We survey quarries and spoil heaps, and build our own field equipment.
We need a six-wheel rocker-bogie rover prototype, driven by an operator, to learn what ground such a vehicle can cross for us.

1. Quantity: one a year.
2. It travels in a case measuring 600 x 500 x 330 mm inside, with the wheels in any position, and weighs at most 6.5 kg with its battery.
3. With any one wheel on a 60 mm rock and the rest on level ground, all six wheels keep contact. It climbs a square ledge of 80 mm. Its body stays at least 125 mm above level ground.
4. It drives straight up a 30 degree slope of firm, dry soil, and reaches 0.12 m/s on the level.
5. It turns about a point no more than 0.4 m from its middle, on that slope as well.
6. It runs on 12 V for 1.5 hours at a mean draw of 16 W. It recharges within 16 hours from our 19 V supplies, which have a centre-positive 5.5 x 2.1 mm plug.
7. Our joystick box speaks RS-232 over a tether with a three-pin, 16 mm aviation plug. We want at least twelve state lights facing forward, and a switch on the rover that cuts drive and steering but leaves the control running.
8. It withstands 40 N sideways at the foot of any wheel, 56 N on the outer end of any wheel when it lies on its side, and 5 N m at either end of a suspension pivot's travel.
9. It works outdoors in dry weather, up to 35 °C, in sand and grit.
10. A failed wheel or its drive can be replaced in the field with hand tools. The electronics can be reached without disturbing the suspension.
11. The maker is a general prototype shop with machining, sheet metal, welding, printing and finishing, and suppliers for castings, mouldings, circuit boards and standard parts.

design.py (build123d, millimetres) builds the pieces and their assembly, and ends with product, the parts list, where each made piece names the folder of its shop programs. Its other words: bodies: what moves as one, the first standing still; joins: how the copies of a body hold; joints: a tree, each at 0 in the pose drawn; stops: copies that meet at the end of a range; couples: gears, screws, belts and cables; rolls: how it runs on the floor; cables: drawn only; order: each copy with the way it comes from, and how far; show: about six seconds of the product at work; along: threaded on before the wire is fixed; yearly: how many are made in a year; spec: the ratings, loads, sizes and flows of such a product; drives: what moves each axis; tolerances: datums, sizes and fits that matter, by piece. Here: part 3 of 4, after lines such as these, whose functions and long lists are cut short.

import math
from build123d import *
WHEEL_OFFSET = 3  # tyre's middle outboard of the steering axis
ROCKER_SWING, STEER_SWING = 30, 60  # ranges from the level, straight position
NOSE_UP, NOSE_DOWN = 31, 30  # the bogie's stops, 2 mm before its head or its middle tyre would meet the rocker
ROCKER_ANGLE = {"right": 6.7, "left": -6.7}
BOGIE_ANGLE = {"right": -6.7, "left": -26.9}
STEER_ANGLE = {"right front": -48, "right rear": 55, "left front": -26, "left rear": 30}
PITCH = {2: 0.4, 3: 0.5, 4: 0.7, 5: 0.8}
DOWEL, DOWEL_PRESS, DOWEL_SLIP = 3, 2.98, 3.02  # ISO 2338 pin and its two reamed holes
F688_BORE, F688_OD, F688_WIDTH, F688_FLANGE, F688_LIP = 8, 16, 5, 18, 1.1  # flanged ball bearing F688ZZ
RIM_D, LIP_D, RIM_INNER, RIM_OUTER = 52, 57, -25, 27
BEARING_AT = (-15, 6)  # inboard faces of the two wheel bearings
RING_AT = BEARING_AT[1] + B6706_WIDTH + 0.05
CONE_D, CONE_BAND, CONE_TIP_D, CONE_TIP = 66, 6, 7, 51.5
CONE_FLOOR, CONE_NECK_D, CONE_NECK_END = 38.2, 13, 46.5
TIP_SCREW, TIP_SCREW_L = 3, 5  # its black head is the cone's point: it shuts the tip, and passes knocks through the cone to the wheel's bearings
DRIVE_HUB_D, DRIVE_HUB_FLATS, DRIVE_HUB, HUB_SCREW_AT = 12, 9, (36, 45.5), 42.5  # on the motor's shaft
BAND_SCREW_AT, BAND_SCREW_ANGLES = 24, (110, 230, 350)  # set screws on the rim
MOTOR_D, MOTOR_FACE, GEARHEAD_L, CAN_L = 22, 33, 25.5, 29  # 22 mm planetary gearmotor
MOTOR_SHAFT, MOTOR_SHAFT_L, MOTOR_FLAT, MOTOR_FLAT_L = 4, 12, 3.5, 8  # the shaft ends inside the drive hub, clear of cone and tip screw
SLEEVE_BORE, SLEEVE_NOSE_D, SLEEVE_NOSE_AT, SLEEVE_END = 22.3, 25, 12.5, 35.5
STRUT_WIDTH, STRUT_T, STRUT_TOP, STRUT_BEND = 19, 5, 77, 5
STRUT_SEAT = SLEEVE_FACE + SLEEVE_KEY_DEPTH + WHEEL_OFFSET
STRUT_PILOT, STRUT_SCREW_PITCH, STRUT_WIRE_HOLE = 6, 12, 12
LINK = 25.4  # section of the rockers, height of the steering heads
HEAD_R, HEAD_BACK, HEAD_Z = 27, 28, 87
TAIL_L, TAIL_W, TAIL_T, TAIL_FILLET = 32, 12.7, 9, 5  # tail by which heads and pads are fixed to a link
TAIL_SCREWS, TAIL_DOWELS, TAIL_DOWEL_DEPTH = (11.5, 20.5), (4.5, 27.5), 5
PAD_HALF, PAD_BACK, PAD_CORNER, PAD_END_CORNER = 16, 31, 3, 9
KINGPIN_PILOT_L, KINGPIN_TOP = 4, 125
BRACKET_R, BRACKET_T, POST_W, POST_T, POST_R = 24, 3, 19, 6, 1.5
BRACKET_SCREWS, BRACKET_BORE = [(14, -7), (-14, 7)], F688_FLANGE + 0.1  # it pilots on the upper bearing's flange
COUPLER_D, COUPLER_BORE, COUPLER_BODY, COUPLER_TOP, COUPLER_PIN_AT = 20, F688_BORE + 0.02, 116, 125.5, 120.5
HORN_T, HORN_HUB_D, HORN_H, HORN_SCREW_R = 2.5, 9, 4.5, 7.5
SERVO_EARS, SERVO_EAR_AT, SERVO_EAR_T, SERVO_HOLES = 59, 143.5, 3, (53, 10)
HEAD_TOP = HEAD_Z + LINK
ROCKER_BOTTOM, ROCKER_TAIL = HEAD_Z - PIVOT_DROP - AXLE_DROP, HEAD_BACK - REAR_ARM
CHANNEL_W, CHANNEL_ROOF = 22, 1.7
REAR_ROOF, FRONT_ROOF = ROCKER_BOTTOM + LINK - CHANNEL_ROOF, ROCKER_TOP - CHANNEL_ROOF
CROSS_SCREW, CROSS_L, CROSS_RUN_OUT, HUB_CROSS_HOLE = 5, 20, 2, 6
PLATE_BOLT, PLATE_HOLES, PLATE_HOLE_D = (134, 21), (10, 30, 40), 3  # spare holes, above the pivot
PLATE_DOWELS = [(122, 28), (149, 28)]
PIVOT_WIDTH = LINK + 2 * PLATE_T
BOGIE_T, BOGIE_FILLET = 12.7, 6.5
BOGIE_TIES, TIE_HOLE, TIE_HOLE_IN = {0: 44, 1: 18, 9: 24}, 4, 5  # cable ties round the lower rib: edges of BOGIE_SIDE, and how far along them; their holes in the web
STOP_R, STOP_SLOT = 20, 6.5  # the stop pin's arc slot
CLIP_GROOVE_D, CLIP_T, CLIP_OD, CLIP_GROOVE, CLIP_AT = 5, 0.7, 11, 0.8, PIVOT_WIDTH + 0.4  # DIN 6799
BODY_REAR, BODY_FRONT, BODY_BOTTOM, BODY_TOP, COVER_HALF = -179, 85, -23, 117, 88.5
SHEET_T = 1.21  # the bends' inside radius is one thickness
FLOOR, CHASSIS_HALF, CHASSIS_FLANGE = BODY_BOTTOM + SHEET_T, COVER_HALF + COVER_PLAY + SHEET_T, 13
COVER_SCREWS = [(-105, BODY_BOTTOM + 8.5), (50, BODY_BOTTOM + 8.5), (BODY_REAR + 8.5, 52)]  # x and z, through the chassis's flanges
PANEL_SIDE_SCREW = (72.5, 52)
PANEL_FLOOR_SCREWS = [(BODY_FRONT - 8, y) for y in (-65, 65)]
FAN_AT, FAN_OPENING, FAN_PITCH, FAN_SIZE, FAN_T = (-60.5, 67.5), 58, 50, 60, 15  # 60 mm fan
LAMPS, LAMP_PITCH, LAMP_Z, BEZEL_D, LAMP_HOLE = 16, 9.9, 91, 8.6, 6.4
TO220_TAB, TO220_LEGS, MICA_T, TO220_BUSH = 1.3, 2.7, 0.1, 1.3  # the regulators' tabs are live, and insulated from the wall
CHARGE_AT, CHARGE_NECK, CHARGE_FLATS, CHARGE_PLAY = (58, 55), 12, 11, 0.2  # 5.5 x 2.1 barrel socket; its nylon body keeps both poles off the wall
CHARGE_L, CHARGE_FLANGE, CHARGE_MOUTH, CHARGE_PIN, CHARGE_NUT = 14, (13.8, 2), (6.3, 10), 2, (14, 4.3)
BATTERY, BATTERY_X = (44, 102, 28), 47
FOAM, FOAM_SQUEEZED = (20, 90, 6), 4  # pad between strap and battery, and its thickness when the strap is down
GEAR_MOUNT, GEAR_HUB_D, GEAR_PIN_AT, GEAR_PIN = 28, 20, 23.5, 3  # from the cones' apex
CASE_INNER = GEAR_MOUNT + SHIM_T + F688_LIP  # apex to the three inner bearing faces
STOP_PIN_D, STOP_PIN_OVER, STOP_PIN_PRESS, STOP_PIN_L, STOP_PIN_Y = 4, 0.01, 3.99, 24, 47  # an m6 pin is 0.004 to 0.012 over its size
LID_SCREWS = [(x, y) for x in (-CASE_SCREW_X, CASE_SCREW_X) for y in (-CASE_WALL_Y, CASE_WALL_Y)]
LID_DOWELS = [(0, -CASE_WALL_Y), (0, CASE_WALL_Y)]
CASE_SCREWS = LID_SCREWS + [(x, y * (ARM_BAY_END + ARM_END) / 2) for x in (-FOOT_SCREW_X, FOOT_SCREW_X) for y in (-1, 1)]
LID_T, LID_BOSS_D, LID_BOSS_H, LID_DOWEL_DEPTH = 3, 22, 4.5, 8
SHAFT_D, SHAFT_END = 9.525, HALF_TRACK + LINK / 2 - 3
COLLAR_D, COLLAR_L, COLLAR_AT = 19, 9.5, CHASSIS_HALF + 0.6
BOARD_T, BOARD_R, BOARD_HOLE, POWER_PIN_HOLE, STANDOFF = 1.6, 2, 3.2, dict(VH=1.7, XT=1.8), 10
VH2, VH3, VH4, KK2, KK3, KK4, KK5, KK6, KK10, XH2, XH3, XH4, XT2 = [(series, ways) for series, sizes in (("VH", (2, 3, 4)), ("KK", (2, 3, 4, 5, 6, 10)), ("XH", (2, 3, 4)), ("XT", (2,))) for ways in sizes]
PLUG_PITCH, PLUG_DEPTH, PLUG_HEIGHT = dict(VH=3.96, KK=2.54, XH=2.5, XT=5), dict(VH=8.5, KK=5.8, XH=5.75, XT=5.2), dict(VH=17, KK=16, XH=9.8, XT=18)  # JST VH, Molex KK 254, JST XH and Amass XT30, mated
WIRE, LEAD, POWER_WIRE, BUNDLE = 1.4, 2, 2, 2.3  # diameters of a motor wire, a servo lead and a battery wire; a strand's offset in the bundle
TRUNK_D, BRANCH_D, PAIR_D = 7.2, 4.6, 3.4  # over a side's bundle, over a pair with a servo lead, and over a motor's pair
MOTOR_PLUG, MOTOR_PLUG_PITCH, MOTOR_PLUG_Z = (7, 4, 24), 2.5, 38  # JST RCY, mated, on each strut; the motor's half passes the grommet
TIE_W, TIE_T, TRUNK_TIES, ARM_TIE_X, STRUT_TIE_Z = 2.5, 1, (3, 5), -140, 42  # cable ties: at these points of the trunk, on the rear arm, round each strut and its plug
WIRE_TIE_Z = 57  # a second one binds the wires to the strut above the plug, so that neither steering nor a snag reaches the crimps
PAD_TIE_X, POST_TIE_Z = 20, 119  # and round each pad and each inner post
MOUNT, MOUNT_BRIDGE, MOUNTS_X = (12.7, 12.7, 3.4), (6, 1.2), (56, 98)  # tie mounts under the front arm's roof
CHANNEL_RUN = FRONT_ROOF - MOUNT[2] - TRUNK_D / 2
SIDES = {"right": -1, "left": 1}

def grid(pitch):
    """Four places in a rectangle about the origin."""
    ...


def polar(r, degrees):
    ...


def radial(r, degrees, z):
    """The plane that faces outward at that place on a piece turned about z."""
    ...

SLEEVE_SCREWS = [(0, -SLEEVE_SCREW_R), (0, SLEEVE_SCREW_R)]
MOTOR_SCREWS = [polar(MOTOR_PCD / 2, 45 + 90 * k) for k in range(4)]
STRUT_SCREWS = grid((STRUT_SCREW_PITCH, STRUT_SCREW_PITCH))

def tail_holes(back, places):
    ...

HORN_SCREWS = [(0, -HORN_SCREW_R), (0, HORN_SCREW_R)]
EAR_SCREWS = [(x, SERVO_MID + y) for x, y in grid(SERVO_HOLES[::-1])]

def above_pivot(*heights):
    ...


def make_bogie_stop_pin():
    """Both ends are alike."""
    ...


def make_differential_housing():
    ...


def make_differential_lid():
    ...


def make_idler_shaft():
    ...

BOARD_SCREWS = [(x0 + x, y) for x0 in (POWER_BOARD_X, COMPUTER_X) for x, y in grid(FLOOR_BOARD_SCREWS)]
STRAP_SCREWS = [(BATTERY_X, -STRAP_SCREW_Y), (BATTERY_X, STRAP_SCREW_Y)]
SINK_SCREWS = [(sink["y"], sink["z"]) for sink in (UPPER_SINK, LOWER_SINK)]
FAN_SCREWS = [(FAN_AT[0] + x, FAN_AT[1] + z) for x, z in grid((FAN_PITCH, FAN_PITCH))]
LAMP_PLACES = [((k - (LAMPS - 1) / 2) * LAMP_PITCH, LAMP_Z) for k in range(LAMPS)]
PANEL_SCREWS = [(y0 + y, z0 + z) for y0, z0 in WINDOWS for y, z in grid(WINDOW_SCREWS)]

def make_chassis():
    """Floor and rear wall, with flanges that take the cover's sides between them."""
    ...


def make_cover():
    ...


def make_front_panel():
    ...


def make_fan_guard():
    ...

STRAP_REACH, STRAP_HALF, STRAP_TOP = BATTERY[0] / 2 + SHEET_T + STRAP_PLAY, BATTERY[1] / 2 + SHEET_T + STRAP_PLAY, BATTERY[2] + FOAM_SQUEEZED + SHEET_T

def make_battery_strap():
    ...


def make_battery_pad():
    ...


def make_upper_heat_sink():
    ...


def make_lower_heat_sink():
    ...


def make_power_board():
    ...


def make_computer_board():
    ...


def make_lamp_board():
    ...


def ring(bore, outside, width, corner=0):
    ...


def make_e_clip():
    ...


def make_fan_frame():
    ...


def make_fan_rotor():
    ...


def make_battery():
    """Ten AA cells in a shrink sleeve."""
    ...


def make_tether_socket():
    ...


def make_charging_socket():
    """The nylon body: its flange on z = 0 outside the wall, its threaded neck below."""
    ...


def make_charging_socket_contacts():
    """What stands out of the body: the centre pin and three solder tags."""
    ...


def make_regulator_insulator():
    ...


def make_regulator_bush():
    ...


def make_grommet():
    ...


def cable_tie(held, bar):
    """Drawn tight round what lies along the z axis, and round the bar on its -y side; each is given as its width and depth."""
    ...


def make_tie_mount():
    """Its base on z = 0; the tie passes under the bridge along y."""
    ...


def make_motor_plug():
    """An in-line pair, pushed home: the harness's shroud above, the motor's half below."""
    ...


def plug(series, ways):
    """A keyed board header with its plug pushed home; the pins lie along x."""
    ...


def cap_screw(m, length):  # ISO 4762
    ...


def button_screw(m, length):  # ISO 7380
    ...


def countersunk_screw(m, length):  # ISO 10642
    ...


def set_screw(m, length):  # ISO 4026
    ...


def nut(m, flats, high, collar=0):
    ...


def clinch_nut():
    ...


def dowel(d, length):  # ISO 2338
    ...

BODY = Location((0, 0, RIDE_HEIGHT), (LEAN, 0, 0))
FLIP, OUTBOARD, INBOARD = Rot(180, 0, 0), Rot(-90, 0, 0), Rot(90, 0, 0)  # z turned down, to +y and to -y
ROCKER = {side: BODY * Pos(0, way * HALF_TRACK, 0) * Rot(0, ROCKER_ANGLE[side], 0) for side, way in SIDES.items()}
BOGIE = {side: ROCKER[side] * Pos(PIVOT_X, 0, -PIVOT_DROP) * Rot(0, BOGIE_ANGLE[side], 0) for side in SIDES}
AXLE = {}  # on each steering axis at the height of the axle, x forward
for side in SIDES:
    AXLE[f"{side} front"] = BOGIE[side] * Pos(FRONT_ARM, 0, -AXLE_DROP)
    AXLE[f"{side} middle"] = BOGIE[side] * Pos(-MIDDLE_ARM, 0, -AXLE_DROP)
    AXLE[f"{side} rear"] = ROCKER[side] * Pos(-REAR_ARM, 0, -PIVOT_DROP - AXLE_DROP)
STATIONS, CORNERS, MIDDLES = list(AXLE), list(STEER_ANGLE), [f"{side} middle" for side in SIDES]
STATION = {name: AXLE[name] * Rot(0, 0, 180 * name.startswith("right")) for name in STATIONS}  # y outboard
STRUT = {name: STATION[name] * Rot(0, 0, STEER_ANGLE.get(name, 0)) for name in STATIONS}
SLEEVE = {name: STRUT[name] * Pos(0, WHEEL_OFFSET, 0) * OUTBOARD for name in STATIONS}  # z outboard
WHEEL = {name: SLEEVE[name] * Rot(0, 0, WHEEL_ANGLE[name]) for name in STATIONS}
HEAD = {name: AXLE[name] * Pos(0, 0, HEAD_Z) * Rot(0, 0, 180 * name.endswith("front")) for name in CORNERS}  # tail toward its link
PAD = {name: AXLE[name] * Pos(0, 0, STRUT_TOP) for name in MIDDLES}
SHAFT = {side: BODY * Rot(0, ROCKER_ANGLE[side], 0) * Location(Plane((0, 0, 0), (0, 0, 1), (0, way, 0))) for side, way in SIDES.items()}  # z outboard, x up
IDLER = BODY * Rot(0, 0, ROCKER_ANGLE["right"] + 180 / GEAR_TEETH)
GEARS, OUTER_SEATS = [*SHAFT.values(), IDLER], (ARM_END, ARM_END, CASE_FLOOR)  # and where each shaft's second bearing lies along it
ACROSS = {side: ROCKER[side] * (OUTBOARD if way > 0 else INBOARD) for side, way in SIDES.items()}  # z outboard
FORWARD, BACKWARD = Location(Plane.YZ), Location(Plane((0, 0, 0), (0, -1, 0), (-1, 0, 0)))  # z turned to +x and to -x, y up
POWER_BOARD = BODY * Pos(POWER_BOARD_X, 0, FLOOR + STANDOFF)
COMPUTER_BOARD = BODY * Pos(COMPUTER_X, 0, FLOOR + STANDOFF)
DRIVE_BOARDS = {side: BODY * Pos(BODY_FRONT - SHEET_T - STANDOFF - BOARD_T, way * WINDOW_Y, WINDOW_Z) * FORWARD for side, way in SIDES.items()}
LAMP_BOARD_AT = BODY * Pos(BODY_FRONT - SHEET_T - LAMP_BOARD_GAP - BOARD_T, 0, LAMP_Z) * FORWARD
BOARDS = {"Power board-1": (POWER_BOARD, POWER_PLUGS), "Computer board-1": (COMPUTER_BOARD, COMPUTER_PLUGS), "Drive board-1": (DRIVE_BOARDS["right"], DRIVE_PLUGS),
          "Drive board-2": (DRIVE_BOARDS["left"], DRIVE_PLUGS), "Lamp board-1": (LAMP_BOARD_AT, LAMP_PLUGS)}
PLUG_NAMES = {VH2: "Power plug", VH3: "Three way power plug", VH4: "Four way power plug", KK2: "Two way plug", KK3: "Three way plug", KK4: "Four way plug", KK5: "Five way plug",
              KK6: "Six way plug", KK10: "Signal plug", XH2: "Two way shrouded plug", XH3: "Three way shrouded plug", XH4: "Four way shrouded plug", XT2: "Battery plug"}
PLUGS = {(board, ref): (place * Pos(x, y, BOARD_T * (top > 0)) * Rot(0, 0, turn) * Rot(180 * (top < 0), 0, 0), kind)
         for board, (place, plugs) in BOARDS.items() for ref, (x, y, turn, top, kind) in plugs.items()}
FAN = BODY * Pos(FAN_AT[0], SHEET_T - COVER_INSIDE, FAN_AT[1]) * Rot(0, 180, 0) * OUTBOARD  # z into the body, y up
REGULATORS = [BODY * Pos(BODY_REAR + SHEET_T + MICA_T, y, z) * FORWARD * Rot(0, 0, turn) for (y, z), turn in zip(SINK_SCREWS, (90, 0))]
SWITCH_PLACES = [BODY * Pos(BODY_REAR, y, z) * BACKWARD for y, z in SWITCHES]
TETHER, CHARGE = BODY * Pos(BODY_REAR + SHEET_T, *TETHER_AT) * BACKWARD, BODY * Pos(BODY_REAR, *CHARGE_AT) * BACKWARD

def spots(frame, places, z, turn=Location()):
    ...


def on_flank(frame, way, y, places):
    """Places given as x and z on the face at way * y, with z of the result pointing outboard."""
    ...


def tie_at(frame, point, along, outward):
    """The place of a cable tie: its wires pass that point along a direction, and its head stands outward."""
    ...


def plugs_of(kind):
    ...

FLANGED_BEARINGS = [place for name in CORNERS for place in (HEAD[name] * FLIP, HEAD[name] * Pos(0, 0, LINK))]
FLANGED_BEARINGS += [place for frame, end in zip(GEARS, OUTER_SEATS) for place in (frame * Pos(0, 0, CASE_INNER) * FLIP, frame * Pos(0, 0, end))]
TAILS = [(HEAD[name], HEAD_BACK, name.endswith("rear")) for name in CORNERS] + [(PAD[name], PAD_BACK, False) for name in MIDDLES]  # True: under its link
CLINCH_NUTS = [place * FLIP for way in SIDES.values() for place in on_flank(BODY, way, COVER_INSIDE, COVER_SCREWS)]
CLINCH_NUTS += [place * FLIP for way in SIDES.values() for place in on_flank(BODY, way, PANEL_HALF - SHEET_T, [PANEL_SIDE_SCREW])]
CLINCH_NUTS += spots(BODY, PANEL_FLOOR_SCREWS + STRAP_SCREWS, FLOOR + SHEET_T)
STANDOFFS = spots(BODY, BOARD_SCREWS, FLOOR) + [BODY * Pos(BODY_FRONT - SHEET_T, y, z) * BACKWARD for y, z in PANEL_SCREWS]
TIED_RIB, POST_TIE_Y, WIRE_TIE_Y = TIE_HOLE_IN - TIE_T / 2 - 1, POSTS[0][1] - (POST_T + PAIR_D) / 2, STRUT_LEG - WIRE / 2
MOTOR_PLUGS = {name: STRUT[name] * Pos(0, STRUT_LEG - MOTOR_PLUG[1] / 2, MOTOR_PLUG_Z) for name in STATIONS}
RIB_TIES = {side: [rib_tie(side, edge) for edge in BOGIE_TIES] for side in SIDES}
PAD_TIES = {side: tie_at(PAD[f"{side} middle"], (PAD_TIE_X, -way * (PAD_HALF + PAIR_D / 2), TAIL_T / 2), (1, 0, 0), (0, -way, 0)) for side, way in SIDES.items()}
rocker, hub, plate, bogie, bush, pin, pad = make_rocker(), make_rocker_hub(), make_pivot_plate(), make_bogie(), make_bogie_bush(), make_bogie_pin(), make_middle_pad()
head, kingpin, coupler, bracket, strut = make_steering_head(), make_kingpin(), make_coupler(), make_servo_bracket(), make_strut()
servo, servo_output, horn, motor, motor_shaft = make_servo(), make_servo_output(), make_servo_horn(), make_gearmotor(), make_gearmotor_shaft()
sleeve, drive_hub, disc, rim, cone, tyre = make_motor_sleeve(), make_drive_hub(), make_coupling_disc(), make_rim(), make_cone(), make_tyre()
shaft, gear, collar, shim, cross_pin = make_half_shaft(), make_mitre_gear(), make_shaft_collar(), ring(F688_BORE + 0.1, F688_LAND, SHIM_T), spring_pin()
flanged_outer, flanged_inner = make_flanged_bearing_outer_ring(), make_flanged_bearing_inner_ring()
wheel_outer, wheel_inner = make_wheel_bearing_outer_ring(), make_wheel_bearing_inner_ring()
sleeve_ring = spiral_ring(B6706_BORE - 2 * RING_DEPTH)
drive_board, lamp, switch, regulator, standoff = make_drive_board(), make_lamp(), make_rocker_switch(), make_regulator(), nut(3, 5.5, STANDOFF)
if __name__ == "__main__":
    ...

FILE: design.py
    vh2, vh3, vh4, kk2, kk3, kk4, kk5, kk6, kk10, xh2, xh3, xh4, xt2 = (plug(*kind) for kind in PLUG_NAMES)
    m2x6, m3x10, m4x16, tip_screw, cross_screw = cap_screw(2, 6), cap_screw(3, 10), cap_screw(4, 16), cap_screw(TIP_SCREW, TIP_SCREW_L), countersunk_screw(CROSS_SCREW, CROSS_L)
    (button_5, button_6, button_8, button_25), plate_bolt, sunk_8 = (button_screw(3, length) for length in (5, 6, 8, 25)), button_screw(4, 40), countersunk_screw(3, 8)
    grub_3x4, grub_3x6, grub_4x5 = set_screw(3, 4), set_screw(3, 6), set_screw(4, 5)
    short_dowel, long_dowel, stop_pin, pad_dowel = dowel(DOWEL, 10), dowel(DOWEL, 35), dowel(STOP_PIN_D + STOP_PIN_OVER, STOP_PIN_L), dowel(STRUT_PILOT, 10)
    fan_nut, plate_nut, clinch, clip, plate_spacer = nut(3, 5.5, 2.4, 1.6), nut(4, 7, 3.2), clinch_nut(), make_e_clip(), ring(4.3, 8, CHANNEL_W)
    mica, tab_bush, bogie_stop = make_regulator_insulator(), make_regulator_bush(), make_bogie_stop_pin()
    grommet, motor_plug, tie_mount = make_grommet(), make_motor_plug(), make_tie_mount()
    arm_tie, strut_tie = cable_tie((TRUNK_D / 2, TRUNK_D), (LINK, LINK)), cable_tie(MOTOR_PLUG[:2], (STRUT_WIDTH, STRUT_T))
    channel_tie, bogie_tie = cable_tie((TRUNK_D, TRUNK_D), MOUNT_BRIDGE), cable_tie((BRANCH_D, BRANCH_D), (TIED_RIB, BOGIE_T))
    pad_tie, post_tie = cable_tie((PAIR_D, PAIR_D), (TAIL_T, 2 * PAD_HALF)), cable_tie((PAIR_D, PAIR_D), (POST_W, POST_T))
    wire_tie = cable_tie((2 * WIRE, WIRE), (STRUT_WIDTH, STRUT_T))
    assembly = Compound(children=[
        BODY * make_chassis(),  # Chassis-1
        BODY * make_cover(),  # Cover-1
        BODY * make_front_panel(),  # Front panel-1
        *[place * clinch for place in CLINCH_NUTS],  # Clinch nut
        *[place * button_5 for way in SIDES.values() for place in on_flank(BODY, way, CHASSIS_HALF, COVER_SCREWS) + on_flank(BODY, way, COVER_HALF, [PANEL_SIDE_SCREW])],  # Cover screw, thread lock
        *[place * button_6 for place in spots(BODY, BOARD_SCREWS + STRAP_SCREWS + PANEL_FLOOR_SCREWS, BODY_BOTTOM, FLIP)],  # Floor screw, thread lock
        FAN * Pos(0, 0, -SHEET_T) * make_fan_guard(),  # Fan guard-1
        FAN * make_fan_frame(),  # Fan frame-1
        FAN * make_fan_rotor(),  # Fan rotor-1
        *[place * button_25 for place in on_flank(BODY, -1, COVER_HALF, FAN_SCREWS)],  # Fan screw
        *[place * fan_nut for place in spots(FAN, grid((FAN_PITCH, FAN_PITCH)), FAN_T)],  # Fan nut
        BODY * Pos(BODY_REAR, *SINK_SCREWS[0]) * make_upper_heat_sink(),  # Upper heat sink-1
        BODY * Pos(BODY_REAR, *SINK_SCREWS[1]) * make_lower_heat_sink(),  # Lower heat sink-1
        REGULATORS[0] * regulator,  # Charge regulator-1
        REGULATORS[1] * regulator,  # Logic regulator-1
        *[place * Pos(0, 0, -MICA_T) * mica for place in REGULATORS],  # Regulator insulator
        *[place * Pos(0, 0, TO220_TAB) * tab_bush for place in REGULATORS],  # Regulator bush
        *[place * Pos(0, 0, TO220_TAB + TO220_BUSH) * m3x10 for place in REGULATORS],  # Regulator screw, thread lock
        SWITCH_PLACES[0] * switch,  # Main switch-1
        SWITCH_PLACES[1] * switch,  # Drive stop switch-1
        TETHER * make_tether_socket(),  # Tether socket-1
        TETHER * Pos(0, 0, SHEET_T) * nut(16, 18, 2),  # Tether socket nut-1
        CHARGE * make_charging_socket(),  # Charging socket-1
        CHARGE * make_charging_socket_contacts(),  # Charging socket contacts-1
        CHARGE * Pos(0, 0, -SHEET_T) * FLIP * nut(CHARGE_NECK, *CHARGE_NUT),  # Charging socket nut-1
        BODY * Pos(BATTERY_X, 0, FLOOR) * make_battery(),  # Battery-1
        BODY * Pos(BATTERY_X, 0, FLOOR) * make_battery_strap(),  # Battery strap-1
        BODY * Pos(BATTERY_X, 0, FLOOR + STRAP_TOP - SHEET_T - FOAM[2]) * make_battery_pad(),  # Battery pad-1
        POWER_BOARD * make_power_board(),  # Power board-1
        COMPUTER_BOARD * make_computer_board(),  # Computer board-1
        *[place * drive_board for place in DRIVE_BOARDS.values()],  # Drive board
        LAMP_BOARD_AT * make_lamp_board(),  # Lamp board-1
        *[place * standoff for place in STANDOFFS],  # Standoff
        *[place * Pos(0, 0, STANDOFF + BOARD_T) * button_6 for place in STANDOFFS],  # Board screw, thread lock
        *[BODY * Pos(BODY_FRONT, y, z) * FORWARD * button_6 for y, z in PANEL_SCREWS],  # Panel screw, thread lock
        *[BODY * Pos(BODY_FRONT, y, z) * FORWARD * lamp for y, z in LAMP_PLACES],  # Lamp
        *[place * vh2 for place in plugs_of(VH2)],  # Power plug
        *[place * vh3 for place in plugs_of(VH3)],  # Three way power plug
        *[place * vh4 for place in plugs_of(VH4)],  # Four way power plug
        *[place * kk2 for place in plugs_of(KK2)],  # Two way plug
        *[place * kk3 for place in plugs_of(KK3)],  # Three way plug
        *[place * kk4 for place in plugs_of(KK4)],  # Four way plug
        *[place * kk5 for place in plugs_of(KK5)],  # Five way plug
        *[place * kk6 for place in plugs_of(KK6)],  # Six way plug
        *[place * kk10 for place in plugs_of(KK10)],  # Signal plug
        *[place * xh2 for place in plugs_of(XH2)],  # Two way shrouded plug
        *[place * xh3 for place in plugs_of(XH3)],  # Three way shrouded plug
        *[place * xh4 for place in plugs_of(XH4)],  # Four way shrouded plug
        *[place * xt2 for place in plugs_of(XT2)],  # Battery plug
        BODY * make_differential_housing(),  # Differential housing-1
        BODY * Pos(0, 0, CASE_INNER) * make_differential_lid(),  # Differential lid-1
        *[place * button_8 for place in spots(BODY, CASE_SCREWS, BODY_BOTTOM, FLIP) + spots(BODY, LID_SCREWS, CASE_INNER + LID_T)],  # Differential screw, thread lock
        *[place * short_dowel for place in spots(BODY, LID_DOWELS, CASE_INNER + LID_T - 10)],  # Lid dowel
        *[place * shaft for place in SHAFT.values()],  # Half shaft
        IDLER * make_idler_shaft(),  # Idler shaft-1
        *[place * gear for place in GEARS],  # Mitre gear
        *[place * Pos(0, 0, GEAR_MOUNT) * shim for place in GEARS],  # Gear shim
        *[place * Pos(0, 0, end + F688_LIP) * shim for place, end in zip(GEARS, OUTER_SEATS)],  # End play shim
        *[place * Pos(0, 0, GEAR_PIN_AT) * Rot(0, 90, 0) * cross_pin for place in GEARS],  # Gear pin
        *[place * Pos(-F688_BORE / 2, 0, STOP_PIN_Y) * Rot(0, 90, 0) * stop_pin for place in SHAFT.values()],  # Rocker stop pin
        *[place * Pos(0, 0, COLLAR_AT) * collar for place in SHAFT.values()],  # Shaft collar
        *[place * Location(radial(SHAFT_D / 2 + 5, 0, COLLAR_AT + COLLAR_L / 2)) * grub_4x5 for place in SHAFT.values()],  # Collar set screw, thread lock
        *[place * flanged_outer for place in FLANGED_BEARINGS],  # Flanged bearing outer ring
        *[place * flanged_inner for place in FLANGED_BEARINGS],  # Flanged bearing inner ring
        *[place * rocker for place in ROCKER.values()],  # Rocker
        *[place * hub for place in ACROSS.values()],  # Rocker hub
        *[place * Pos(0, 0, REAR_ROOF) * FLIP * cross_screw for place in ROCKER.values()],  # Cross screw, thread lock
        *[place * Pos(0, y, 0) * INBOARD * plate for place in ROCKER.values() for y in (-LINK / 2, PIVOT_WIDTH / 2)],  # Pivot plate
        *[place * plate_spacer for side, way in SIDES.items() for place in on_flank(ROCKER[side], way, -CHANNEL_W / 2, [PLATE_BOLT])],  # Plate spacer
        *[place * plate_bolt for side, way in SIDES.items() for place in on_flank(ROCKER[side], way, PIVOT_WIDTH / 2, [PLATE_BOLT])],  # Plate bolt, thread lock
        *[place * plate_nut for side, way in SIDES.items() for place in on_flank(ROCKER[side], -way, PIVOT_WIDTH / 2, [PLATE_BOLT])],  # Plate nut
        *[place * long_dowel for side, way in SIDES.items() for place in on_flank(ROCKER[side], way, -17.5, PLATE_DOWELS)],  # Plate dowel
        *[place * bogie_stop for side, way in SIDES.items() for place in on_flank(ROCKER[side], way, 0, above_pivot(STOP_R))],  # Bogie stop pin
        *[place * pin for side, way in SIDES.items() for place in on_flank(ROCKER[side], way, PIVOT_WIDTH / 2, above_pivot(0))],  # Bogie pin
        *[place * clip for side, way in SIDES.items() for place in on_flank(ROCKER[side], -way, CLIP_AT - PIVOT_WIDTH / 2, above_pivot(0))],  # Bogie pin clip
        *[place * bogie for place in BOGIE.values()],  # Bogie
        *[place * bush for side in SIDES for way in (-1, 1) for place in on_flank(BOGIE[side], way, BOGIE_T / 2, [(0, 0)])],  # Bogie bush
        *[place * pad for place in PAD.values()],  # Middle pad
        *[place * Pos(0, 0, -KINGPIN_PILOT_L) * pad_dowel for place in PAD.values()],  # Pad dowel
        *[place * head for place in HEAD.values()],  # Steering head
        *[place * m4x16 for frame, back, under in TAILS for place in spots(frame, tail_holes(back, TAIL_SCREWS), 0 if under else TAIL_T, FLIP if under else Location())],  # Tail screw, thread lock
        *[place * short_dowel for frame, back, under in TAILS for place in spots(frame, tail_holes(back, TAIL_DOWELS), TAIL_T * under - TAIL_DOWEL_DEPTH)],  # Tail dowel
        *[STATION[name] * bracket for name in CORNERS],  # Servo bracket
        *[place * sunk_8 for name in CORNERS for place in spots(STATION[name], BRACKET_SCREWS, HEAD_TOP + BRACKET_T)],  # Bracket screw, thread lock
        *[STATION[name] * servo for name in CORNERS],  # Servo
        *[place * button_8 for name in CORNERS for place in spots(STATION[name], EAR_SCREWS, SERVO_EAR_AT + SERVO_EAR_T)],  # Servo screw, thread lock
        *[STRUT[name] * servo_output for name in CORNERS],  # Servo output
        *[STRUT[name] * horn for name in CORNERS],  # Servo horn

        *[place * m2x6 for name in CORNERS for place in spots(STRUT[name], HORN_SCREWS, COUPLER_TOP + HORN_T)],  # Horn screw, thread lock
        *[STRUT[name] * coupler for name in CORNERS],  # Coupler
        *[STRUT[name] * Pos(0, 0, COUPLER_PIN_AT) * Rot(0, 90, 0) * cross_pin for name in CORNERS],  # Coupler pin
        *[STRUT[name] * Pos(0, 0, HEAD_TOP + F688_LIP) * shim for name in CORNERS],  # Kingpin shim
        *[STRUT[name] * kingpin for name in CORNERS],  # Kingpin
        *[place * strut for place in STRUT.values()],  # Strut
        *[place * m3x10 for frame in STRUT.values() for place in spots(frame, STRUT_SCREWS, STRUT_TOP - STRUT_T, FLIP)],  # Strut screw, thread lock
        *[place * Pos(0, STRUT_SEAT - STRUT_T / 2, 0) * OUTBOARD * grommet for place in STRUT.values()],  # Grommet
        *[place * motor_plug for place in MOTOR_PLUGS.values()],  # Motor plug
        *[place * Pos(0, 0, STRUT_TIE_Z - MOTOR_PLUG_Z) * Rot(0, 0, 180) * strut_tie for place in MOTOR_PLUGS.values()],  # Strut cable tie
        *[place * Pos(0, WIRE_TIE_Y, WIRE_TIE_Z) * Rot(0, 0, 180) * wire_tie for place in STRUT.values()],  # Motor wire cable tie
        *[STATION[name] * Pos(0, POST_TIE_Y, POST_TIE_Z) * Rot(0, 0, 180) * post_tie for name in CORNERS],  # Post cable tie
        *[place * pad_tie for place in PAD_TIES.values()],  # Pad cable tie
        *[place * bogie_tie for places in RIB_TIES.values() for place in places],  # Bogie cable tie
        *[place * Pos(x, 0, FRONT_ROOF) * FLIP * tie_mount for place in ROCKER.values() for x in MOUNTS_X],  # Tie mount
        *[tie_at(place, (x, 0, CHANNEL_RUN), (1, 0, 0), (0, 0, -1)) * channel_tie for place in ROCKER.values() for x in MOUNTS_X],  # Channel cable tie
        *[place * Pos(ARM_TIE_X, 0, ROCKER_BOTTOM + LINK + TRUNK_D / 2) * FORWARD * arm_tie for place in ROCKER.values()],  # Rocker cable tie
        *[place * sleeve for place in SLEEVE.values()],  # Motor sleeve
        *[place * m3x10 for frame in SLEEVE.values() for place in spots(frame, SLEEVE_SCREWS, STRUT_SEAT - WHEEL_OFFSET - STRUT_T, FLIP)],  # Sleeve screw, thread lock
        *[place * Pos(0, 0, MOTOR_FACE) * motor for place in SLEEVE.values()],  # Gearmotor
        *[place * m2x6 for frame in SLEEVE.values() for place in spots(frame, MOTOR_SCREWS, SLEEVE_END)],  # Motor screw, thread lock
        *[place * Pos(0, 0, z) * wheel_inner for place in SLEEVE.values() for z in BEARING_AT],  # Wheel bearing inner ring
        *[place * Pos(0, 0, RING_AT) * sleeve_ring for place in SLEEVE.values()],  # Sleeve retaining ring
        *[place * Pos(0, 0, z) * wheel_outer for place in WHEEL.values() for z in BEARING_AT],  # Wheel bearing outer ring
        *[place * Pos(0, 0, MOTOR_FACE) * motor_shaft for place in WHEEL.values()],  # Gearmotor shaft
        *[place * drive_hub for place in WHEEL.values()],  # Drive hub
        *[place * Pos(0, 0, CONE_FLOOR) * disc for place in WHEEL.values()],  # Coupling disc
        *[place * rim for place in WHEEL.values()],  # Rim
        *[place * tyre for place in WHEEL.values()],  # Tyre
        *[place * cone for place in WHEEL.values()],  # Cone
        *[place * Pos(0, 0, CONE_TIP) * tip_screw for place in WHEEL.values()],  # Tip screw, thread lock
        *[place * Location(radial(MOTOR_FLAT - MOTOR_SHAFT / 2 + 4, 0, HUB_SCREW_AT)) * grub_3x4 for place in WHEEL.values()],  # Shaft set screw, thread lock
        *[place * Location(radial(RIM_D / 2 - 0.02 + 6, angle, BAND_SCREW_AT)) * grub_3x6 for place in WHEEL.values() for angle in BAND_SCREW_ANGLES],  # Rim set screw, thread lock
    ])


# ================================================================ the product
AL, SHEET, BARE = "aluminium 6061-T6", "aluminium 5052-H32", "aluminium"


def made(name, material, finish):
    return {name: {"folder": name.lower().replace(" ", "_"), "material": material, "finish": finish}}


def bought(name, sold_as, material=None, finish=None, grams=None, **more):
    return {name: {"bought": sold_as, **{key: value for key, value in dict(material=material, finish=finish, grams=grams).items() if value}, **more}}


def thread(d, pitch, start, end, male=False):
    return {"male": male, "d": d, "pitch": pitch, "from": list(start), "to": list(end)}


GEARMOTOR = "planetary gear motor 22 mm, 12 V 4 W, steel gears 256:1, 30 rpm, 0.5 N m, 1 N m peak, with suppression capacitors"
SERVO = "hobby servo 45 x 23 x 43, 5 V, 0.8 N m, with feedback potentiometer"
F688, B6706, FAN_60 = "flanged ball bearing F688ZZ 8 x 16 x 5", "thin section ball bearing 6706ZZ 30 x 37 x 4", "axial fan 60 x 60 x 15, 12 V 1.6 W, 28 m3/h"
DC_SOCKET = "DC barrel socket, panel 5.5 x 2.1, M12, 24 V 1 A"
SWITCH, STEEL, BLACK = "rectangular rocker switch 21 x 15, cut-out 19.2 x 13, 1-pole, 10 A", "bearing steel", "black plastic"
PLUG_SERIES = {"VH": ("JST VH header with keyed plug, {} ways, 10 A", 0.8), "KK": ("Molex KK 254 header with keyed plug, {} ways, 4 A", 0.4),
               "XH": ("JST XH header with keyed plug, {} ways, 3 A", 0.25), "XT": ("Amass XT30 header with keyed plug, {} ways, 15 A", 1.3)}  # as sold, and grams a way
pieces = {name: entry for piece in [
    made("Chassis", SHEET, BARE), made("Cover", SHEET, BARE), made("Front panel", SHEET, "#f3e9d8 paint"), made("Battery strap", SHEET, BARE),
    made("Fan guard", SHEET, "black anodised"), made("Upper heat sink", AL, "black anodised"), made("Lower heat sink", AL, "black anodised"),
    *[made(name, AL, BARE) for name in ("Differential housing", "Differential lid", "Rocker", "Rocker hub", "Pivot plate", "Bogie", "Middle pad", "Steering head",
                                        "Servo bracket", "Coupler", "Strut", "Motor sleeve", "Drive hub", "Rim", "Cone")],
    *[made(name, "alloy steel 42CrMo4", "nickel") for name in ("Half shaft", "Idler shaft")],  # from bar that is sold hardened and tempered, 30 HRC
    *[made(name, "stainless steel 303", "stainless steel") for name in ("Kingpin", "Bogie pin", "Bogie stop pin")],
    made("Bogie bush", "phosphor bronze", "bronze"), made("Coupling disc", "acetal (POM)", "white plastic"), made("Battery pad", "foam", "black foam"),
    made("Power board", "FR4", "green plastic"), made("Computer board", "FR4", "green plastic"), made("Lamp board", "FR4", "green plastic"), made("Drive board", "FR4", BLACK),
    bought("Tyre", "model car pin-spike tyre 92.5 x 42 for a 52 mm rim", "rubber NR", "black rubber", 48),
    bought("Gearmotor", GEARMOTOR, "steel", "grey zinc steel", 77, threads=[thread(2, PITCH[2], (x, y, 0), (x, y, -4.5)) for x, y in MOTOR_SCREWS]),
    bought("Gearmotor shaft", GEARMOTOR, "steel C45", "steel", 1.5),
    bought("Servo", SERVO, "PA6-GF30", BLACK, 58), bought("Servo output", SERVO, "brass", "brass", 1.5),
    bought("Servo horn", "round servo horn 20 mm, 25-tooth spline", "aluminium", BARE, 2.4),
    bought("Mitre gear", "straight mitre bevel gear, module 1.25, 24 teeth, induction hardened, bore 8, with pin hole", "steel C45", "blackened steel"),
    bought("Flanged bearing outer ring", F688, STEEL, "steel", 3), bought("Flanged bearing inner ring", F688, STEEL, "steel", 1.4),
    bought("Wheel bearing outer ring", B6706, STEEL, "steel", 4.6), bought("Wheel bearing inner ring", B6706, STEEL, "steel", 3.4),
    bought("Sleeve retaining ring", "spiral retaining ring for a 30 mm shaft", "stainless spring steel 301", "stainless steel", flexible=True),
    *[bought(name, "bearing shim ring 8 x 10.4 x 0.5, from a set of 0.1 to 1", "spring steel", "steel") for name in ("Gear shim", "End play shim", "Kingpin shim")],
    *[bought(name, "slotted spring pin ISO 8752 3 x 20, heavy duty, 6.32 kN", "spring steel", "oiled spring steel", 0.66, flexible=True) for name in ("Gear pin", "Coupler pin")],
    bought("Cross screw, thread lock", f"ISO10642 M{CROSS_SCREW}x{CROSS_L}", finish="zinc steel"),
    bought("Tip screw, thread lock", f"ISO4762 M{TIP_SCREW}x{TIP_SCREW_L}", finish="blackened steel"),
    bought("Rocker stop pin", "hardened dowel pin 4 m6 x 24, stainless, ISO 8734", "stainless steel 420", "stainless steel"),
    bought("Shaft collar", "shaft collar 3/8 in, M4 set screw", "aluminium", BARE, threads=[thread(4, PITCH[4], (COLLAR_D / 2, 0, COLLAR_L / 2), (SHAFT_D / 2, 0, COLLAR_L / 2))]),
    bought("Grommet", "push-in rubber grommet for a 12 mm hole, 12 x 8, 5 mm panel", "rubber", "black rubber", 0.8),
    *[bought(f"{place} cable tie", f"cable tie 2.5 x {length}, nylon, 80 N", "pa66", "natural white nylon", 0.3, flexible=True)
      for place, length in {"Strut": 100, "Motor wire": 100, "Post": 100, "Pad": 160, "Bogie": 100, "Channel": 100, "Rocker": 160}.items()],
    bought("Tie mount", "cable tie mount 12.7 x 12.7, nylon, for bonding with epoxy", "pa66", "natural white nylon", 0.3),
    bought("Motor plug", "JST RCY in-line keyed plug and socket, 2 ways, 3 A", "PA6", "#5a1c10 plastic", 0.7),
    bought("Plate spacer", "aluminium spacer, plain, M4 x 22", "aluminium", BARE),
    bought("Fan frame", FAN_60, "PBT-GF30", BLACK, 24.4), bought("Fan rotor", FAN_60, "PBT-GF30", BLACK, 16.8),
    bought("Battery", "NiMH battery pack, 10 x AA, 12 V 2.5 Ah, with thermal fuse", "steel cells in a PVC sleeve", "blue plastic", 300),
    bought("Charge regulator", "voltage regulator LM317, adjustable, 1.5 A, TO-220", "epoxy", BLACK, 2),
    bought("Logic regulator", "voltage regulator 7805 5 V 1 A, TO-220", "epoxy", BLACK, 2),
    bought("Regulator insulator", "mica insulator for TO-220, 18 x 13 x 0.1, greased", "mica", "clear", 0.1), bought("Regulator bush", "insulating shoulder bush for TO-220, M3", "PPS-GF40", BLACK, 0.1),
    bought("Main switch", SWITCH, "PA6", BLACK, 4), bought("Drive stop switch", SWITCH + ", red", "PA6", "red plastic", 4),
    bought("Tether socket", "GX aviation connector, 16 mm panel socket, 3 pins, 5 A", "zinc", "nickel", 12, threads=[thread(16, 1, (0, 0, 0), (0, 0, 11.5), True)]),
    bought("Tether socket nut", "panel nut M16 x 1", "brass", "nickel", threads=[thread(16, 1, (0, 0, 0), (0, 0, 2))]),
    bought("Charging socket", DC_SOCKET, "PA6-GF30", BLACK, 2, threads=[thread(CHARGE_NECK, 1, (0, 0, -CHARGE_L), (0, 0, 0), True)]),
    bought("Charging socket contacts", DC_SOCKET, "brass", "nickel", 0.4),
    bought("Charging socket nut", "panel nut M12 x 1", "brass", "nickel", threads=[thread(CHARGE_NECK, 1, (0, 0, 0), (0, 0, CHARGE_NUT[1]))]),
    bought("Lamp", "5 mm LED, 2 V 5 mA, in a black snap-in bezel with spacer", "PA6", BLACK, 0.6),
    *[bought(name, PLUG_SERIES[series][0].format(ways), "PA6", "#3a1810 plastic", round(PLUG_SERIES[series][1] * ways, 1)) for (series, ways), name in PLUG_NAMES.items()],
    bought("Standoff", "hexagon standoff M3 x 10, female-female, 5.5 across flats, aluminium", "aluminium", BARE, threads=[thread(3, PITCH[3], (0, 0, 0), (0, 0, STANDOFF))]),
    *[bought(name, size, finish="stainless steel" if size.startswith(("ISO7380", "ISO4762", "ISO10642", "ISO2338")) else None) for size, names in {
        "ISO7380 M3x5": ("Cover screw, thread lock",), "ISO7380 M3x6": ("Floor screw, thread lock", "Board screw, thread lock", "Panel screw, thread lock"),
        "ISO7380 M3x8": ("Differential screw, thread lock", "Servo screw, thread lock"), "ISO7380 M3x25": ("Fan screw",), "ISO7380 M4x40": ("Plate bolt, thread lock",),
        "ISO4762 M2x6": ("Motor screw, thread lock", "Horn screw, thread lock"), "ISO4762 M3x10": ("Strut screw, thread lock", "Sleeve screw, thread lock", "Regulator screw, thread lock"),
        "ISO4762 M4x16": ("Tail screw, thread lock",), "ISO10642 M3x8": ("Bracket screw, thread lock",),
        "ISO4026 M3x4": ("Shaft set screw, thread lock",), "ISO4026 M3x6": ("Rim set screw, thread lock",), "ISO4026 M4x5": ("Collar set screw, thread lock",),
        "ISO2338 3x10": ("Lid dowel", "Tail dowel"), "ISO2338 3x35": ("Plate dowel",), "ISO2338 6x10": ("Pad dowel",),
        "ISO10511 M3": ("Fan nut",), "ISO4032 M4": ("Plate nut",), "CLINCH M3": ("Clinch nut",), "DIN6799 5": ("Bogie pin clip",)}.items() for name in names],
] for name, entry in piece.items()}


def copies(number, counts):
    """The copies that belong to the unit of that number; counts: how many of each piece one unit has."""
    return [f"{name}-{(number - 1) * count + k + 1}" for name, count in counts.items() for k in range(count)]


def some(name, count, number=1):
    return copies(number, {name: count})


def at(frame, *point):
    return [round(v, 3) for v in (frame * Pos(*point)).position]


def toward(frame, *direction):
    return [round(v, 5) for v in ((frame * Pos(*direction)).position - frame.position).normalized()]


def bearing(number):
    return [f"Flanged bearing outer ring-{number}", f"Flanged bearing inner ring-{number}"]


SIDE_NO, STATION_NO, CORNER_NO = ({name: k + 1 for k, name in enumerate(names)} for names in (SIDES, STATIONS, CORNERS))
TAIL_NO = {name: k + 1 for k, name in enumerate(CORNERS + MIDDLES)}
GEAR_NO = {"right rocker": 1, "left rocker": 2, "idler": 3}
LEG = {"Strut": 1, "Grommet": 1, "Motor plug": 1, "Strut cable tie": 1, "Motor wire cable tie": 1, "Strut screw, thread lock": 4, "Motor sleeve": 1, "Sleeve screw, thread lock": 2,
       "Gearmotor": 1, "Motor screw, thread lock": 4, "Wheel bearing inner ring": 2, "Sleeve retaining ring": 1}
HUB = {"Rim": 1, "Tyre": 1, "Cone": 1, "Gearmotor shaft": 1, "Wheel bearing outer ring": 2, "Drive hub": 1, "Coupling disc": 1,
       "Tip screw, thread lock": 1, "Shaft set screw, thread lock": 1, "Rim set screw, thread lock": 3}
STEERING_FIXED = {"Steering head": 1, "Flanged bearing outer ring": 2, "Servo bracket": 1, "Bracket screw, thread lock": 2, "Servo": 1, "Servo screw, thread lock": 4, "Post cable tie": 1}
STEERING_TURNED = {"Kingpin": 1, "Kingpin shim": 1, "Flanged bearing inner ring": 2, "Coupler": 1, "Coupler pin": 1, "Servo horn": 1, "Horn screw, thread lock": 2, "Servo output": 1}
TAIL_FIXINGS = {"Tail screw, thread lock": 2, "Tail dowel": 2}
GEAR_SET = {"Mitre gear": 1, "Gear shim": 1, "End play shim": 1, "Gear pin": 1}
ROCKER_SET = {"Rocker": 1, "Rocker hub": 1, "Cross screw, thread lock": 1, "Half shaft": 1, "Rocker stop pin": 1, "Shaft collar": 1, "Collar set screw, thread lock": 1,
              "Pivot plate": 2, "Plate spacer": 1, "Plate bolt, thread lock": 1, "Plate nut": 1, "Plate dowel": 2, "Bogie stop pin": 1, "Bogie pin": 1, "Bogie pin clip": 1,
              "Rocker cable tie": 1, "Tie mount": len(MOUNTS_X), "Channel cable tie": len(MOUNTS_X)}
BOGIE_SET = {"Bogie": 1, "Bogie bush": 2, "Middle pad": 1, "Pad dowel": 1, "Pad cable tie": 1, "Bogie cable tie": len(BOGIE_TIES)}


def carrier(name):
    """The link that carries a wheel station."""
    side, place = name.split()
    return f"{side} rocker" if place == "rear" else f"{side} bogie"


def leg_body(name):
    return f"{name} strut" if name in CORNERS else carrier(name)


def shaft_bearings(gear):
    """Numbers of a differential shaft's two bearings, first the one behind its gear; they follow those of the steering heads."""
    return [2 * (len(CORNERS) + gear) - 1, 2 * (len(CORNERS) + gear)]


bodies = {"body": ["Chassis-1", "Cover-1", "Front panel-1", "Differential housing-1"], "idler": ["Idler shaft-1"]}
for side, n in SIDE_NO.items():
    bodies[f"{side} rocker"], bodies[f"{side} bogie"] = copies(n, ROCKER_SET), copies(n, BOGIE_SET)
for name, n in GEAR_NO.items():
    bodies[name] += copies(n, GEAR_SET) + [bearing(k)[1] for k in shaft_bearings(n)]
for name, n in CORNER_NO.items():
    bodies[carrier(name)] += copies(n, STEERING_FIXED)
    bodies[leg_body(name)] = copies(n, STEERING_TURNED)
for name, n in STATION_NO.items():
    bodies[carrier(name)] += copies(TAIL_NO[name], TAIL_FIXINGS)
    bodies[leg_body(name)] += copies(n, LEG)
    bodies[f"{name} wheel"] = copies(n, HUB)

# ---------------------------------------------------------------- joins
PLUG_COPIES = {key: f"{name}-{k + 1}" for kind, name in PLUG_NAMES.items() for k, key in enumerate(key for key, (_, other) in PLUGS.items() if other == kind)}
COVER_NUTS, PANEL_NUTS, STRAP_NUTS = (some("Clinch nut", len(CLINCH_NUTS))[a:b] for a, b in ((0, 6), (6, 10), (10, 12)))
joins = [[nut, sheet, "press"] for sheet, nuts in (("Cover-1", COVER_NUTS), ("Front panel-1", PANEL_NUTS), ("Battery strap-1", STRAP_NUTS)) for nut in nuts]
joins += [[switch, "Chassis-1", "snap"] for switch in ("Main switch-1", "Drive stop switch-1")] + [["Battery pad-1", "Battery strap-1", "glue"]]
joins += [[lamp, holder, how] for lamp in some("Lamp", LAMPS) for holder, how in (("Front panel-1", "snap"), ("Lamp board-1", "solder"))]
joins += [[copy, board, "solder"] for (board, _), copy in PLUG_COPIES.items()]
joins += [[pin, "Differential housing-1", "press"] for pin in some("Lid dowel", 2)]
# The bearings' outer rings are pressed in. Their inner rings are push fits, h6, and lie between a shoulder and a shim, a pinned coupler or a retaining ring
for n, shaft, near in ((1, "Half shaft-1", "housing"), (2, "Half shaft-2", "housing"), (3, "Idler shaft-1", "lid")):
    joins += [[bearing(k)[0], f"Differential {seat}-1", "press"] for k, seat in zip(shaft_bearings(n), (near, "housing"))]
    joins += [[f"Gear pin-{n}", shaft, "press"]]  # it springs open in the gear's hub as well
for n in SIDE_NO.values():
    joins += [[f"Rocker stop pin-{n}", f"Half shaft-{n}", "press"], [f"Pad dowel-{n}", f"Middle pad-{n}", "press"], [f"Rocker hub-{n}", f"Rocker-{n}", "press"]]
    joins += [[pin, f"Rocker-{n}", "press"] for pin in some("Plate dowel", 2, n)] + [[bush, f"Bogie-{n}", "press"] for bush in some("Bogie bush", 2, n)]
    joins += [[f"Bogie pin clip-{n}", f"Bogie pin-{n}", "snap"]]
    joins += [[f"Rocker cable tie-{n}", f"Rocker-{n}", "tie"], [f"Pad cable tie-{n}", f"Middle pad-{n}", "tie"]] + [[tie, f"Bogie-{n}", "tie"] for tie in some("Bogie cable tie", len(BOGIE_TIES), n)]
    for mount, tie in zip(some("Tie mount", len(MOUNTS_X), n), some("Channel cable tie", len(MOUNTS_X), n)):
        joins += [[mount, f"Rocker-{n}", "glue"], [tie, mount, "tie"]]
for n in CORNER_NO.values():
    joins += [[bearing(k)[0], f"Steering head-{n}", "press"] for k in (2 * n - 1, 2 * n)] + [[f"Coupler pin-{n}", f"{holder}-{n}", "press"] for holder in ("Kingpin", "Coupler")]
    joins += [[f"Post cable tie-{n}", f"Servo bracket-{n}", "tie"]]
for name, n in STATION_NO.items():
    side, link = carrier(name).split()
    joins += [[pin, f"{link.capitalize()}-{SIDE_NO[side]}", "press"] for pin in some("Tail dowel", 2, TAIL_NO[name])]
    joins += [[ring, f"Rim-{n}", "press"] for ring in some("Wheel bearing outer ring", 2, n)] + [[f"Sleeve retaining ring-{n}", f"Motor sleeve-{n}", "snap"]]
    joins += [[f"Tyre-{n}", f"Rim-{n}", "glue"], [f"Grommet-{n}", f"Strut-{n}", "snap"]] + [[f"Strut cable tie-{n}", f"{held}-{n}", "tie"] for held in ("Strut", "Motor plug")]
    joins += [[f"Motor wire cable tie-{n}", f"Strut-{n}", "tie"]]


# ---------------------------------------------------------------- joints and drives
def hinge(name, on, moves, frame, axis, low=None, high=None, drawn=0, **more):
    limits = {} if low is None else {"range": [round(low - drawn, 1), round(high - drawn, 1)]}
    return {"name": name, "type": "hinge", "on": on, "moves": moves, "at": at(frame, 0, 0, 0), "axis": toward(frame, *axis), **limits, **more}


joints = [hinge("idler", "body", "idler", BODY * Pos(0, 0, CASE_INNER), (0, 0, 1))]  # no stop of its own: it swings as far as the rockers do
stops, drives = [], []
for side, n in SIDE_NO.items():
    joints += [hinge(f"{side} rocker", "body", f"{side} rocker", ROCKER[side], (0, 1, 0), -ROCKER_SWING, ROCKER_SWING, ROCKER_ANGLE[side], holds_by="load", lifted=True),
               hinge(f"{side} bogie", f"{side} rocker", f"{side} bogie", BOGIE[side], (0, 1, 0), -NOSE_UP, NOSE_DOWN, BOGIE_ANGLE[side], holds_by="load", lifted=True)]
    for joint, pair in zip(joints[-2:], ([f"Rocker stop pin-{n}", "Differential housing-1"], [f"Bogie stop pin-{n}", f"Bogie-{n}"])):
        stops += [{"joint": joint["name"], "at": end, "between": pair} for end in joint["range"]]
for name, n in CORNER_NO.items():
    joints.append(hinge(f"{name} steering", carrier(name), leg_body(name), STATION[name] * Pos(0, 0, HEAD_Z), (0, 0, 1), -STEER_SWING, STEER_SWING, STEER_ANGLE[name]))
    drives.append({"joint": f"{name} steering", "by": [f"Servo-{n}", f"Servo output-{n}"], "rated": 0.3, "peak": 0.8, "speed": 300})
for name, n in STATION_NO.items():
    joints.append(hinge(f"{name} wheel", leg_body(name), f"{name} wheel", SLEEVE[name], (0, 0, SIDES[name.split()[0]])))
    drives.append({"joint": f"{name} wheel", "by": [f"Gearmotor-{n}", f"Gearmotor shaft-{n}"], "rated": 0.5, "peak": 1.0, "speed": 180})
couples = [{"follows": "idler", "drive": "right rocker", "ratio": 1, "between": ["Mitre gear-3", "Mitre gear-1"]},
           {"follows": "left rocker", "drive": "idler", "ratio": -1, "between": ["Mitre gear-2", "Mitre gear-3"]}]

# ---------------------------------------------------------------- order of assembly
X, Y, Z = (1, 0, 0), (0, 1, 0), (0, 0, 1)
NX, NY, NZ = (-1, 0, 0), (0, -1, 0), (0, 0, -1)


def put(names, frame=None, direction=Z, travel=25):
    """One step: the copies come from that direction of the frame."""
    names = [names] if isinstance(names, str) else names
    return {"put": names, "from": toward(frame, *direction), "travel": travel} if frame else {"put": names}


def put_by(names, frame, *moves):
    """One step in several straight moves, given in the frame from the place outward."""
    return {"put": names, "path": [[round(v, 3) for v in (frame * Pos(*move)).position - frame.position] for move in moves]}


def group(name, *steps):
    return {"group": name, "steps": list(steps)}


def board_group(board):
    return group(board, put(board), *[put(PLUG_COPIES[key], place) for key, (place, _) in PLUGS.items() if key[0] == board])


def shaft_steps(side):
    n, frame = SIDE_NO[side], SHAFT[side]
    inner, outer = shaft_bearings(n)
    lift = (0, 0, 60)
    return [put_by(bearing(inner), BODY, (0, -6 * SIDES[side], 0), lift), put(bearing(outer), frame), put(f"@{side} gear", BODY, Z, 60),
            put(f"@{side} shaft", frame, Z, 90), put(f"Gear pin-{n}", frame, X, 50), put(f"Rocker stop pin-{n}", frame, X, 40)]


def shaft_groups(side):
    """Grease holds the shim on the gear, which then lies on the anvil until the shaft has entered it."""
    n, frame = SIDE_NO[side], SHAFT[side]
    return [group(f"{side} gear", put(f"Mitre gear-{n}"), put(f"Gear shim-{n}", frame)), group(f"{side} shaft", put(f"Half shaft-{n}"), put(f"End play shim-{n}", frame, NZ, 80))]


def wheel_group(name):
    n, frame = STATION_NO[name], SLEEVE[name]
    first, second = zip(some("Wheel bearing outer ring", 2, n), some("Wheel bearing inner ring", 2, n))
    rim = group(f"{name} rim", put(f"Rim-{n}"), put(list(first), frame, NZ), put(list(second), frame, Z, 30), put(f"Tyre-{n}", frame, Z, 60))
    cone = group(f"{name} cone", put(f"Cone-{n}"), put(f"Tip screw, thread lock-{n}", frame))
    return [rim, cone, group(f"{name} wheel unit", put(f"Motor sleeve-{n}"), put([f"Gearmotor-{n}", f"Gearmotor shaft-{n}"], frame, NZ, 90), put(some("Motor screw, thread lock", 4, n), frame),
                       put(f"@{name} rim", frame, Z, 90), put(f"Sleeve retaining ring-{n}", frame, Z, 50), put(f"Drive hub-{n}", frame),
                       put(f"Shaft set screw, thread lock-{n}", WHEEL[name], X), put(f"Coupling disc-{n}", frame), put(f"@{name} cone", frame, Z, 40),
                       *[put(screw, WHEEL[name], (*polar(1, angle), 0)) for screw, angle in zip(some("Rim set screw, thread lock", 3, n), BAND_SCREW_ANGLES)])]


def strut_steps(name):
    return [put(f"Strut-{STATION_NO[name]}", STRUT[name], NZ), put(some("Strut screw, thread lock", 4, STATION_NO[name]), STRUT[name], NZ), put(f"Grommet-{STATION_NO[name]}", STRUT[name], NY)]


def corner_group(name):
    """The shim is picked on a trial with a loose pin. Then the coupler's pin is squeezed in with pin pliers, which bear on the coupler's far side and spare the bearings."""
    n, frame = CORNER_NO[name], STRUT[name]
    return group(f"{name} corner", put(f"Steering head-{n}"), put(bearing(2 * n - 1), frame, NZ), put(bearing(2 * n), frame), put(f"Servo bracket-{n}", frame),
                 put(some("Bracket screw, thread lock", 2, n), frame), put(f"Kingpin-{n}", frame, NZ, 50), put(f"Kingpin shim-{n}", frame, Z, 40),
                 put(f"Coupler-{n}", frame, Z, 40), put(f"Coupler pin-{n}", frame, X if STEER_ANGLE[name] < 0 else NX),
                 put(f"Servo horn-{n}", frame), put(some("Horn screw, thread lock", 2, n), frame), put([f"Servo-{n}", f"Servo output-{n}"], frame),
                 put(some("Servo screw, thread lock", 4, n), frame, Z, 40), *strut_steps(name))


def tail_steps(name, what, direction):
    fixings, frame = copies(TAIL_NO[name], TAIL_FIXINGS), AXLE[name]
    return [put(fixings[2:], frame, direction), put(what, frame, direction, 30), put(fixings[:2], frame, direction)]


def side_groups(side):
    """The bogie slides on to the two pins in the outer plate, and the inner plate shuts it in; one clip and one nut free it again."""
    n, across, bogie, middle = SIDE_NO[side], ACROSS[side], BOGIE[side], f"{side} middle"
    (bush_a, bush_b), (inner_plate, outer_plate) = some("Bogie bush", 2, n), some("Pivot plate", 2, n)[::SIDES[side]]
    return [corner_group(f"{side} front"), corner_group(f"{side} rear"),
            group(f"{side} pad", put(f"Middle pad-{n}"), put(f"Pad dowel-{n}", bogie, NZ), *strut_steps(middle)),
            group(f"{side} bogie", put(f"Bogie-{n}"), put(bush_a, bogie, NY), put(bush_b, bogie, Y), *tail_steps(middle, f"@{side} pad", Z), *tail_steps(f"{side} front", f"@{side} front corner", Z)),
            group(f"{side} side", put(f"Rocker-{n}"), put(f"Rocker hub-{n}", across, NZ, 30), put(some("Tie mount", len(MOUNTS_X), n), ROCKER[side], NZ, 30),
                  *tail_steps(f"{side} rear", f"@{side} rear corner", NZ),
                  put(some("Plate dowel", 2, n), across, Z, 40), put(f"Plate spacer-{n}", ROCKER[side], X, 40), put(outer_plate, across), put(f"Plate bolt, thread lock-{n}", across, Z, 45),
                  put(f"Bogie pin-{n}", across, Z, 45), put(f"Bogie stop pin-{n}", across, NZ, 45), put(f"@{side} bogie", across, NZ, 70), put(inner_plate, across, NZ, 60),
                  put(f"Plate nut-{n}", across, NZ), put(f"Bogie pin clip-{n}", across, NX))]


STANDOFF_COPIES, BOARD_SCREW_COPIES, FLOOR_SCREW_COPIES = some("Standoff", len(STANDOFFS)), some("Board screw, thread lock", len(STANDOFFS)), some("Floor screw, thread lock", 12)
CASE_SCREW_COPIES = some("Differential screw, thread lock", len(CASE_SCREWS + LID_SCREWS))
order = [
    group("idler", put("Idler shaft-1"), put("Mitre gear-3", BODY, Z, 30), put("Gear pin-3", IDLER, X, 40)),
    group("lid", put("Differential lid-1"), put(bearing(shaft_bearings(3)[0]), BODY, NZ)),
    *shaft_groups("right"), *shaft_groups("left"),
    group("differential", put("Differential housing-1"), put(bearing(shaft_bearings(3)[1]), BODY, Z, 60), *shaft_steps("right"), *shaft_steps("left"), put(some("Lid dowel", 2), BODY),
          put("End play shim-3", BODY, Z, 60), put("@idler", BODY, Z, 60), put("Gear shim-3", BODY), put("@lid", BODY), put(CASE_SCREW_COPIES[8:], BODY)),
    *[board_group(board) for board in BOARDS],
    group("strap", put("Battery strap-1"), put(STRAP_NUTS, BODY), put("Battery pad-1", BODY, NZ, 40)),
    group("panel", put("Front panel-1"), put(PANEL_NUTS[0], BODY, Y), put(PANEL_NUTS[1], BODY, NY), put(PANEL_NUTS[2:], BODY), put(some("Lamp", LAMPS), BODY, X),
          put("@Lamp board-1", BODY, NX), put(STANDOFF_COPIES[8:], BODY, NX), put(some("Panel screw, thread lock", len(PANEL_SCREWS)), BODY, X),
          put("@Drive board-1", BODY, NX, 30), put("@Drive board-2", BODY, NX, 30), put(BOARD_SCREW_COPIES[8:], BODY, NX)),
    group("cover", put("Cover-1"), put(COVER_NUTS[:3], BODY, Y), put(COVER_NUTS[3:], BODY, NY), put("Fan guard-1", FAN), put(["Fan frame-1", "Fan rotor-1"], FAN),
          put(some("Fan screw", 4), FAN, NZ, 30), put(some("Fan nut", 4), FAN)),
    put("Chassis-1"), put(STANDOFF_COPIES[:8], BODY, Z, 150), put(FLOOR_SCREW_COPIES[:8], BODY, NZ),
    put(["@Power board-1"], BODY, Z, 150), put("@Computer board-1", BODY, Z, 150), put(BOARD_SCREW_COPIES[:8], BODY, Z, 150),
    put(["Main switch-1", "Drive stop switch-1"], BODY, NX), put("Tether socket-1", BODY, X), put("Tether socket nut-1", BODY, NX),
    put(["Charging socket-1", "Charging socket contacts-1"], BODY, NX), put("Charging socket nut-1", BODY, X),
    put(["Upper heat sink-1", "Lower heat sink-1"], BODY, NX), put(some("Regulator insulator", 2), BODY, X), put(["Charge regulator-1", "Logic regulator-1"], BODY, X),
    put(some("Regulator bush", 2), BODY, X), put(some("Regulator screw, thread lock", 2), BODY, X),
    put("@differential", BODY, Z, 40), put(CASE_SCREW_COPIES[:8], BODY, NZ),
    put("Battery-1", BODY, Z, 60), put("@strap", BODY, Z, 60), put(FLOOR_SCREW_COPIES[8:10], BODY, NZ),
    put("@panel", BODY, X, 50), put(FLOOR_SCREW_COPIES[10:], BODY, NZ),
    put("@cover", BODY, Z, 150), put(some("Cover screw, thread lock", 4, 1), BODY, NY), put(some("Cover screw, thread lock", 4, 2), BODY, Y),
]
for side, n in SIDE_NO.items():
    order += [put(f"Shaft collar-{n}", ACROSS[side], Z, 90), put(f"Collar set screw, thread lock-{n}", SHAFT[side], X), *side_groups(side),
              put(f"@{side} side", ACROSS[side], Z, 80), put(f"Cross screw, thread lock-{n}", ROCKER[side], NZ, 40)]
for name, n in STATION_NO.items():
    order += [*wheel_group(name), put(f"@{name} wheel unit", SLEEVE[name], Z, 80), put(some("Sleeve screw, thread lock", 2, n), SLEEVE[name], NZ, 15),
              put(f"Motor plug-{n}", STRUT[name], NY, 10), {"put": [f"Strut cable tie-{n}", f"Motor wire cable tie-{n}"], "in_place": "tied"}]
HARNESS_TIES = dict(Post=len(CORNERS), Pad=len(SIDES), Bogie=len(SIDES) * len(BOGIE_TIES), Channel=len(SIDES) * len(MOUNTS_X), Rocker=len(SIDES))
order.append({"put": [tie for place, count in HARNESS_TIES.items() for tie in some(f"{place} cable tie", count)], "in_place": "tied"})

# ---------------------------------------------------------------- wiring
def way_points(body, frame, *points, flip=(1, 1)):
    return [(body, (frame * Pos(flip[0] * x, flip[1] * y, z)).position) for x, y, z in points]


def headings(route):
    legs = [(b - a).normalized() for (_, a), (_, b) in zip(route, route[1:])]
    return [(a + b).normalized() for a, b in zip(legs[:1] + legs, legs + legs[-1:])]


def beside(route, offset, angle, twist=0):
    """The way of one strand of a bundle, at that offset from the bundle's middle."""
    strand, across = [], Vector(0, 1, 0)
    for k, ((body, point), heading) in enumerate(zip(route, headings(route))):
        across = (across - heading * across.dot(heading)).normalized()
        a, b = polar(offset, angle + k * twist)
        strand.append((body, point + across * a + heading.cross(across) * b))
    return strand


def terminal(body, frame, x=0, y=0, z=0, straight=8):
    """A wire's end, and a point that it heads for along the frame's z."""
    return way_points(body, frame, (x, y, z), (x, y, z + straight))


def plug_end(board, ref, pin=0, straight=8):
    place, (series, _) = PLUGS[board, ref]
    return terminal("body", place, pin * PLUG_PITCH[series], 0, PLUG_HEIGHT[series], straight)
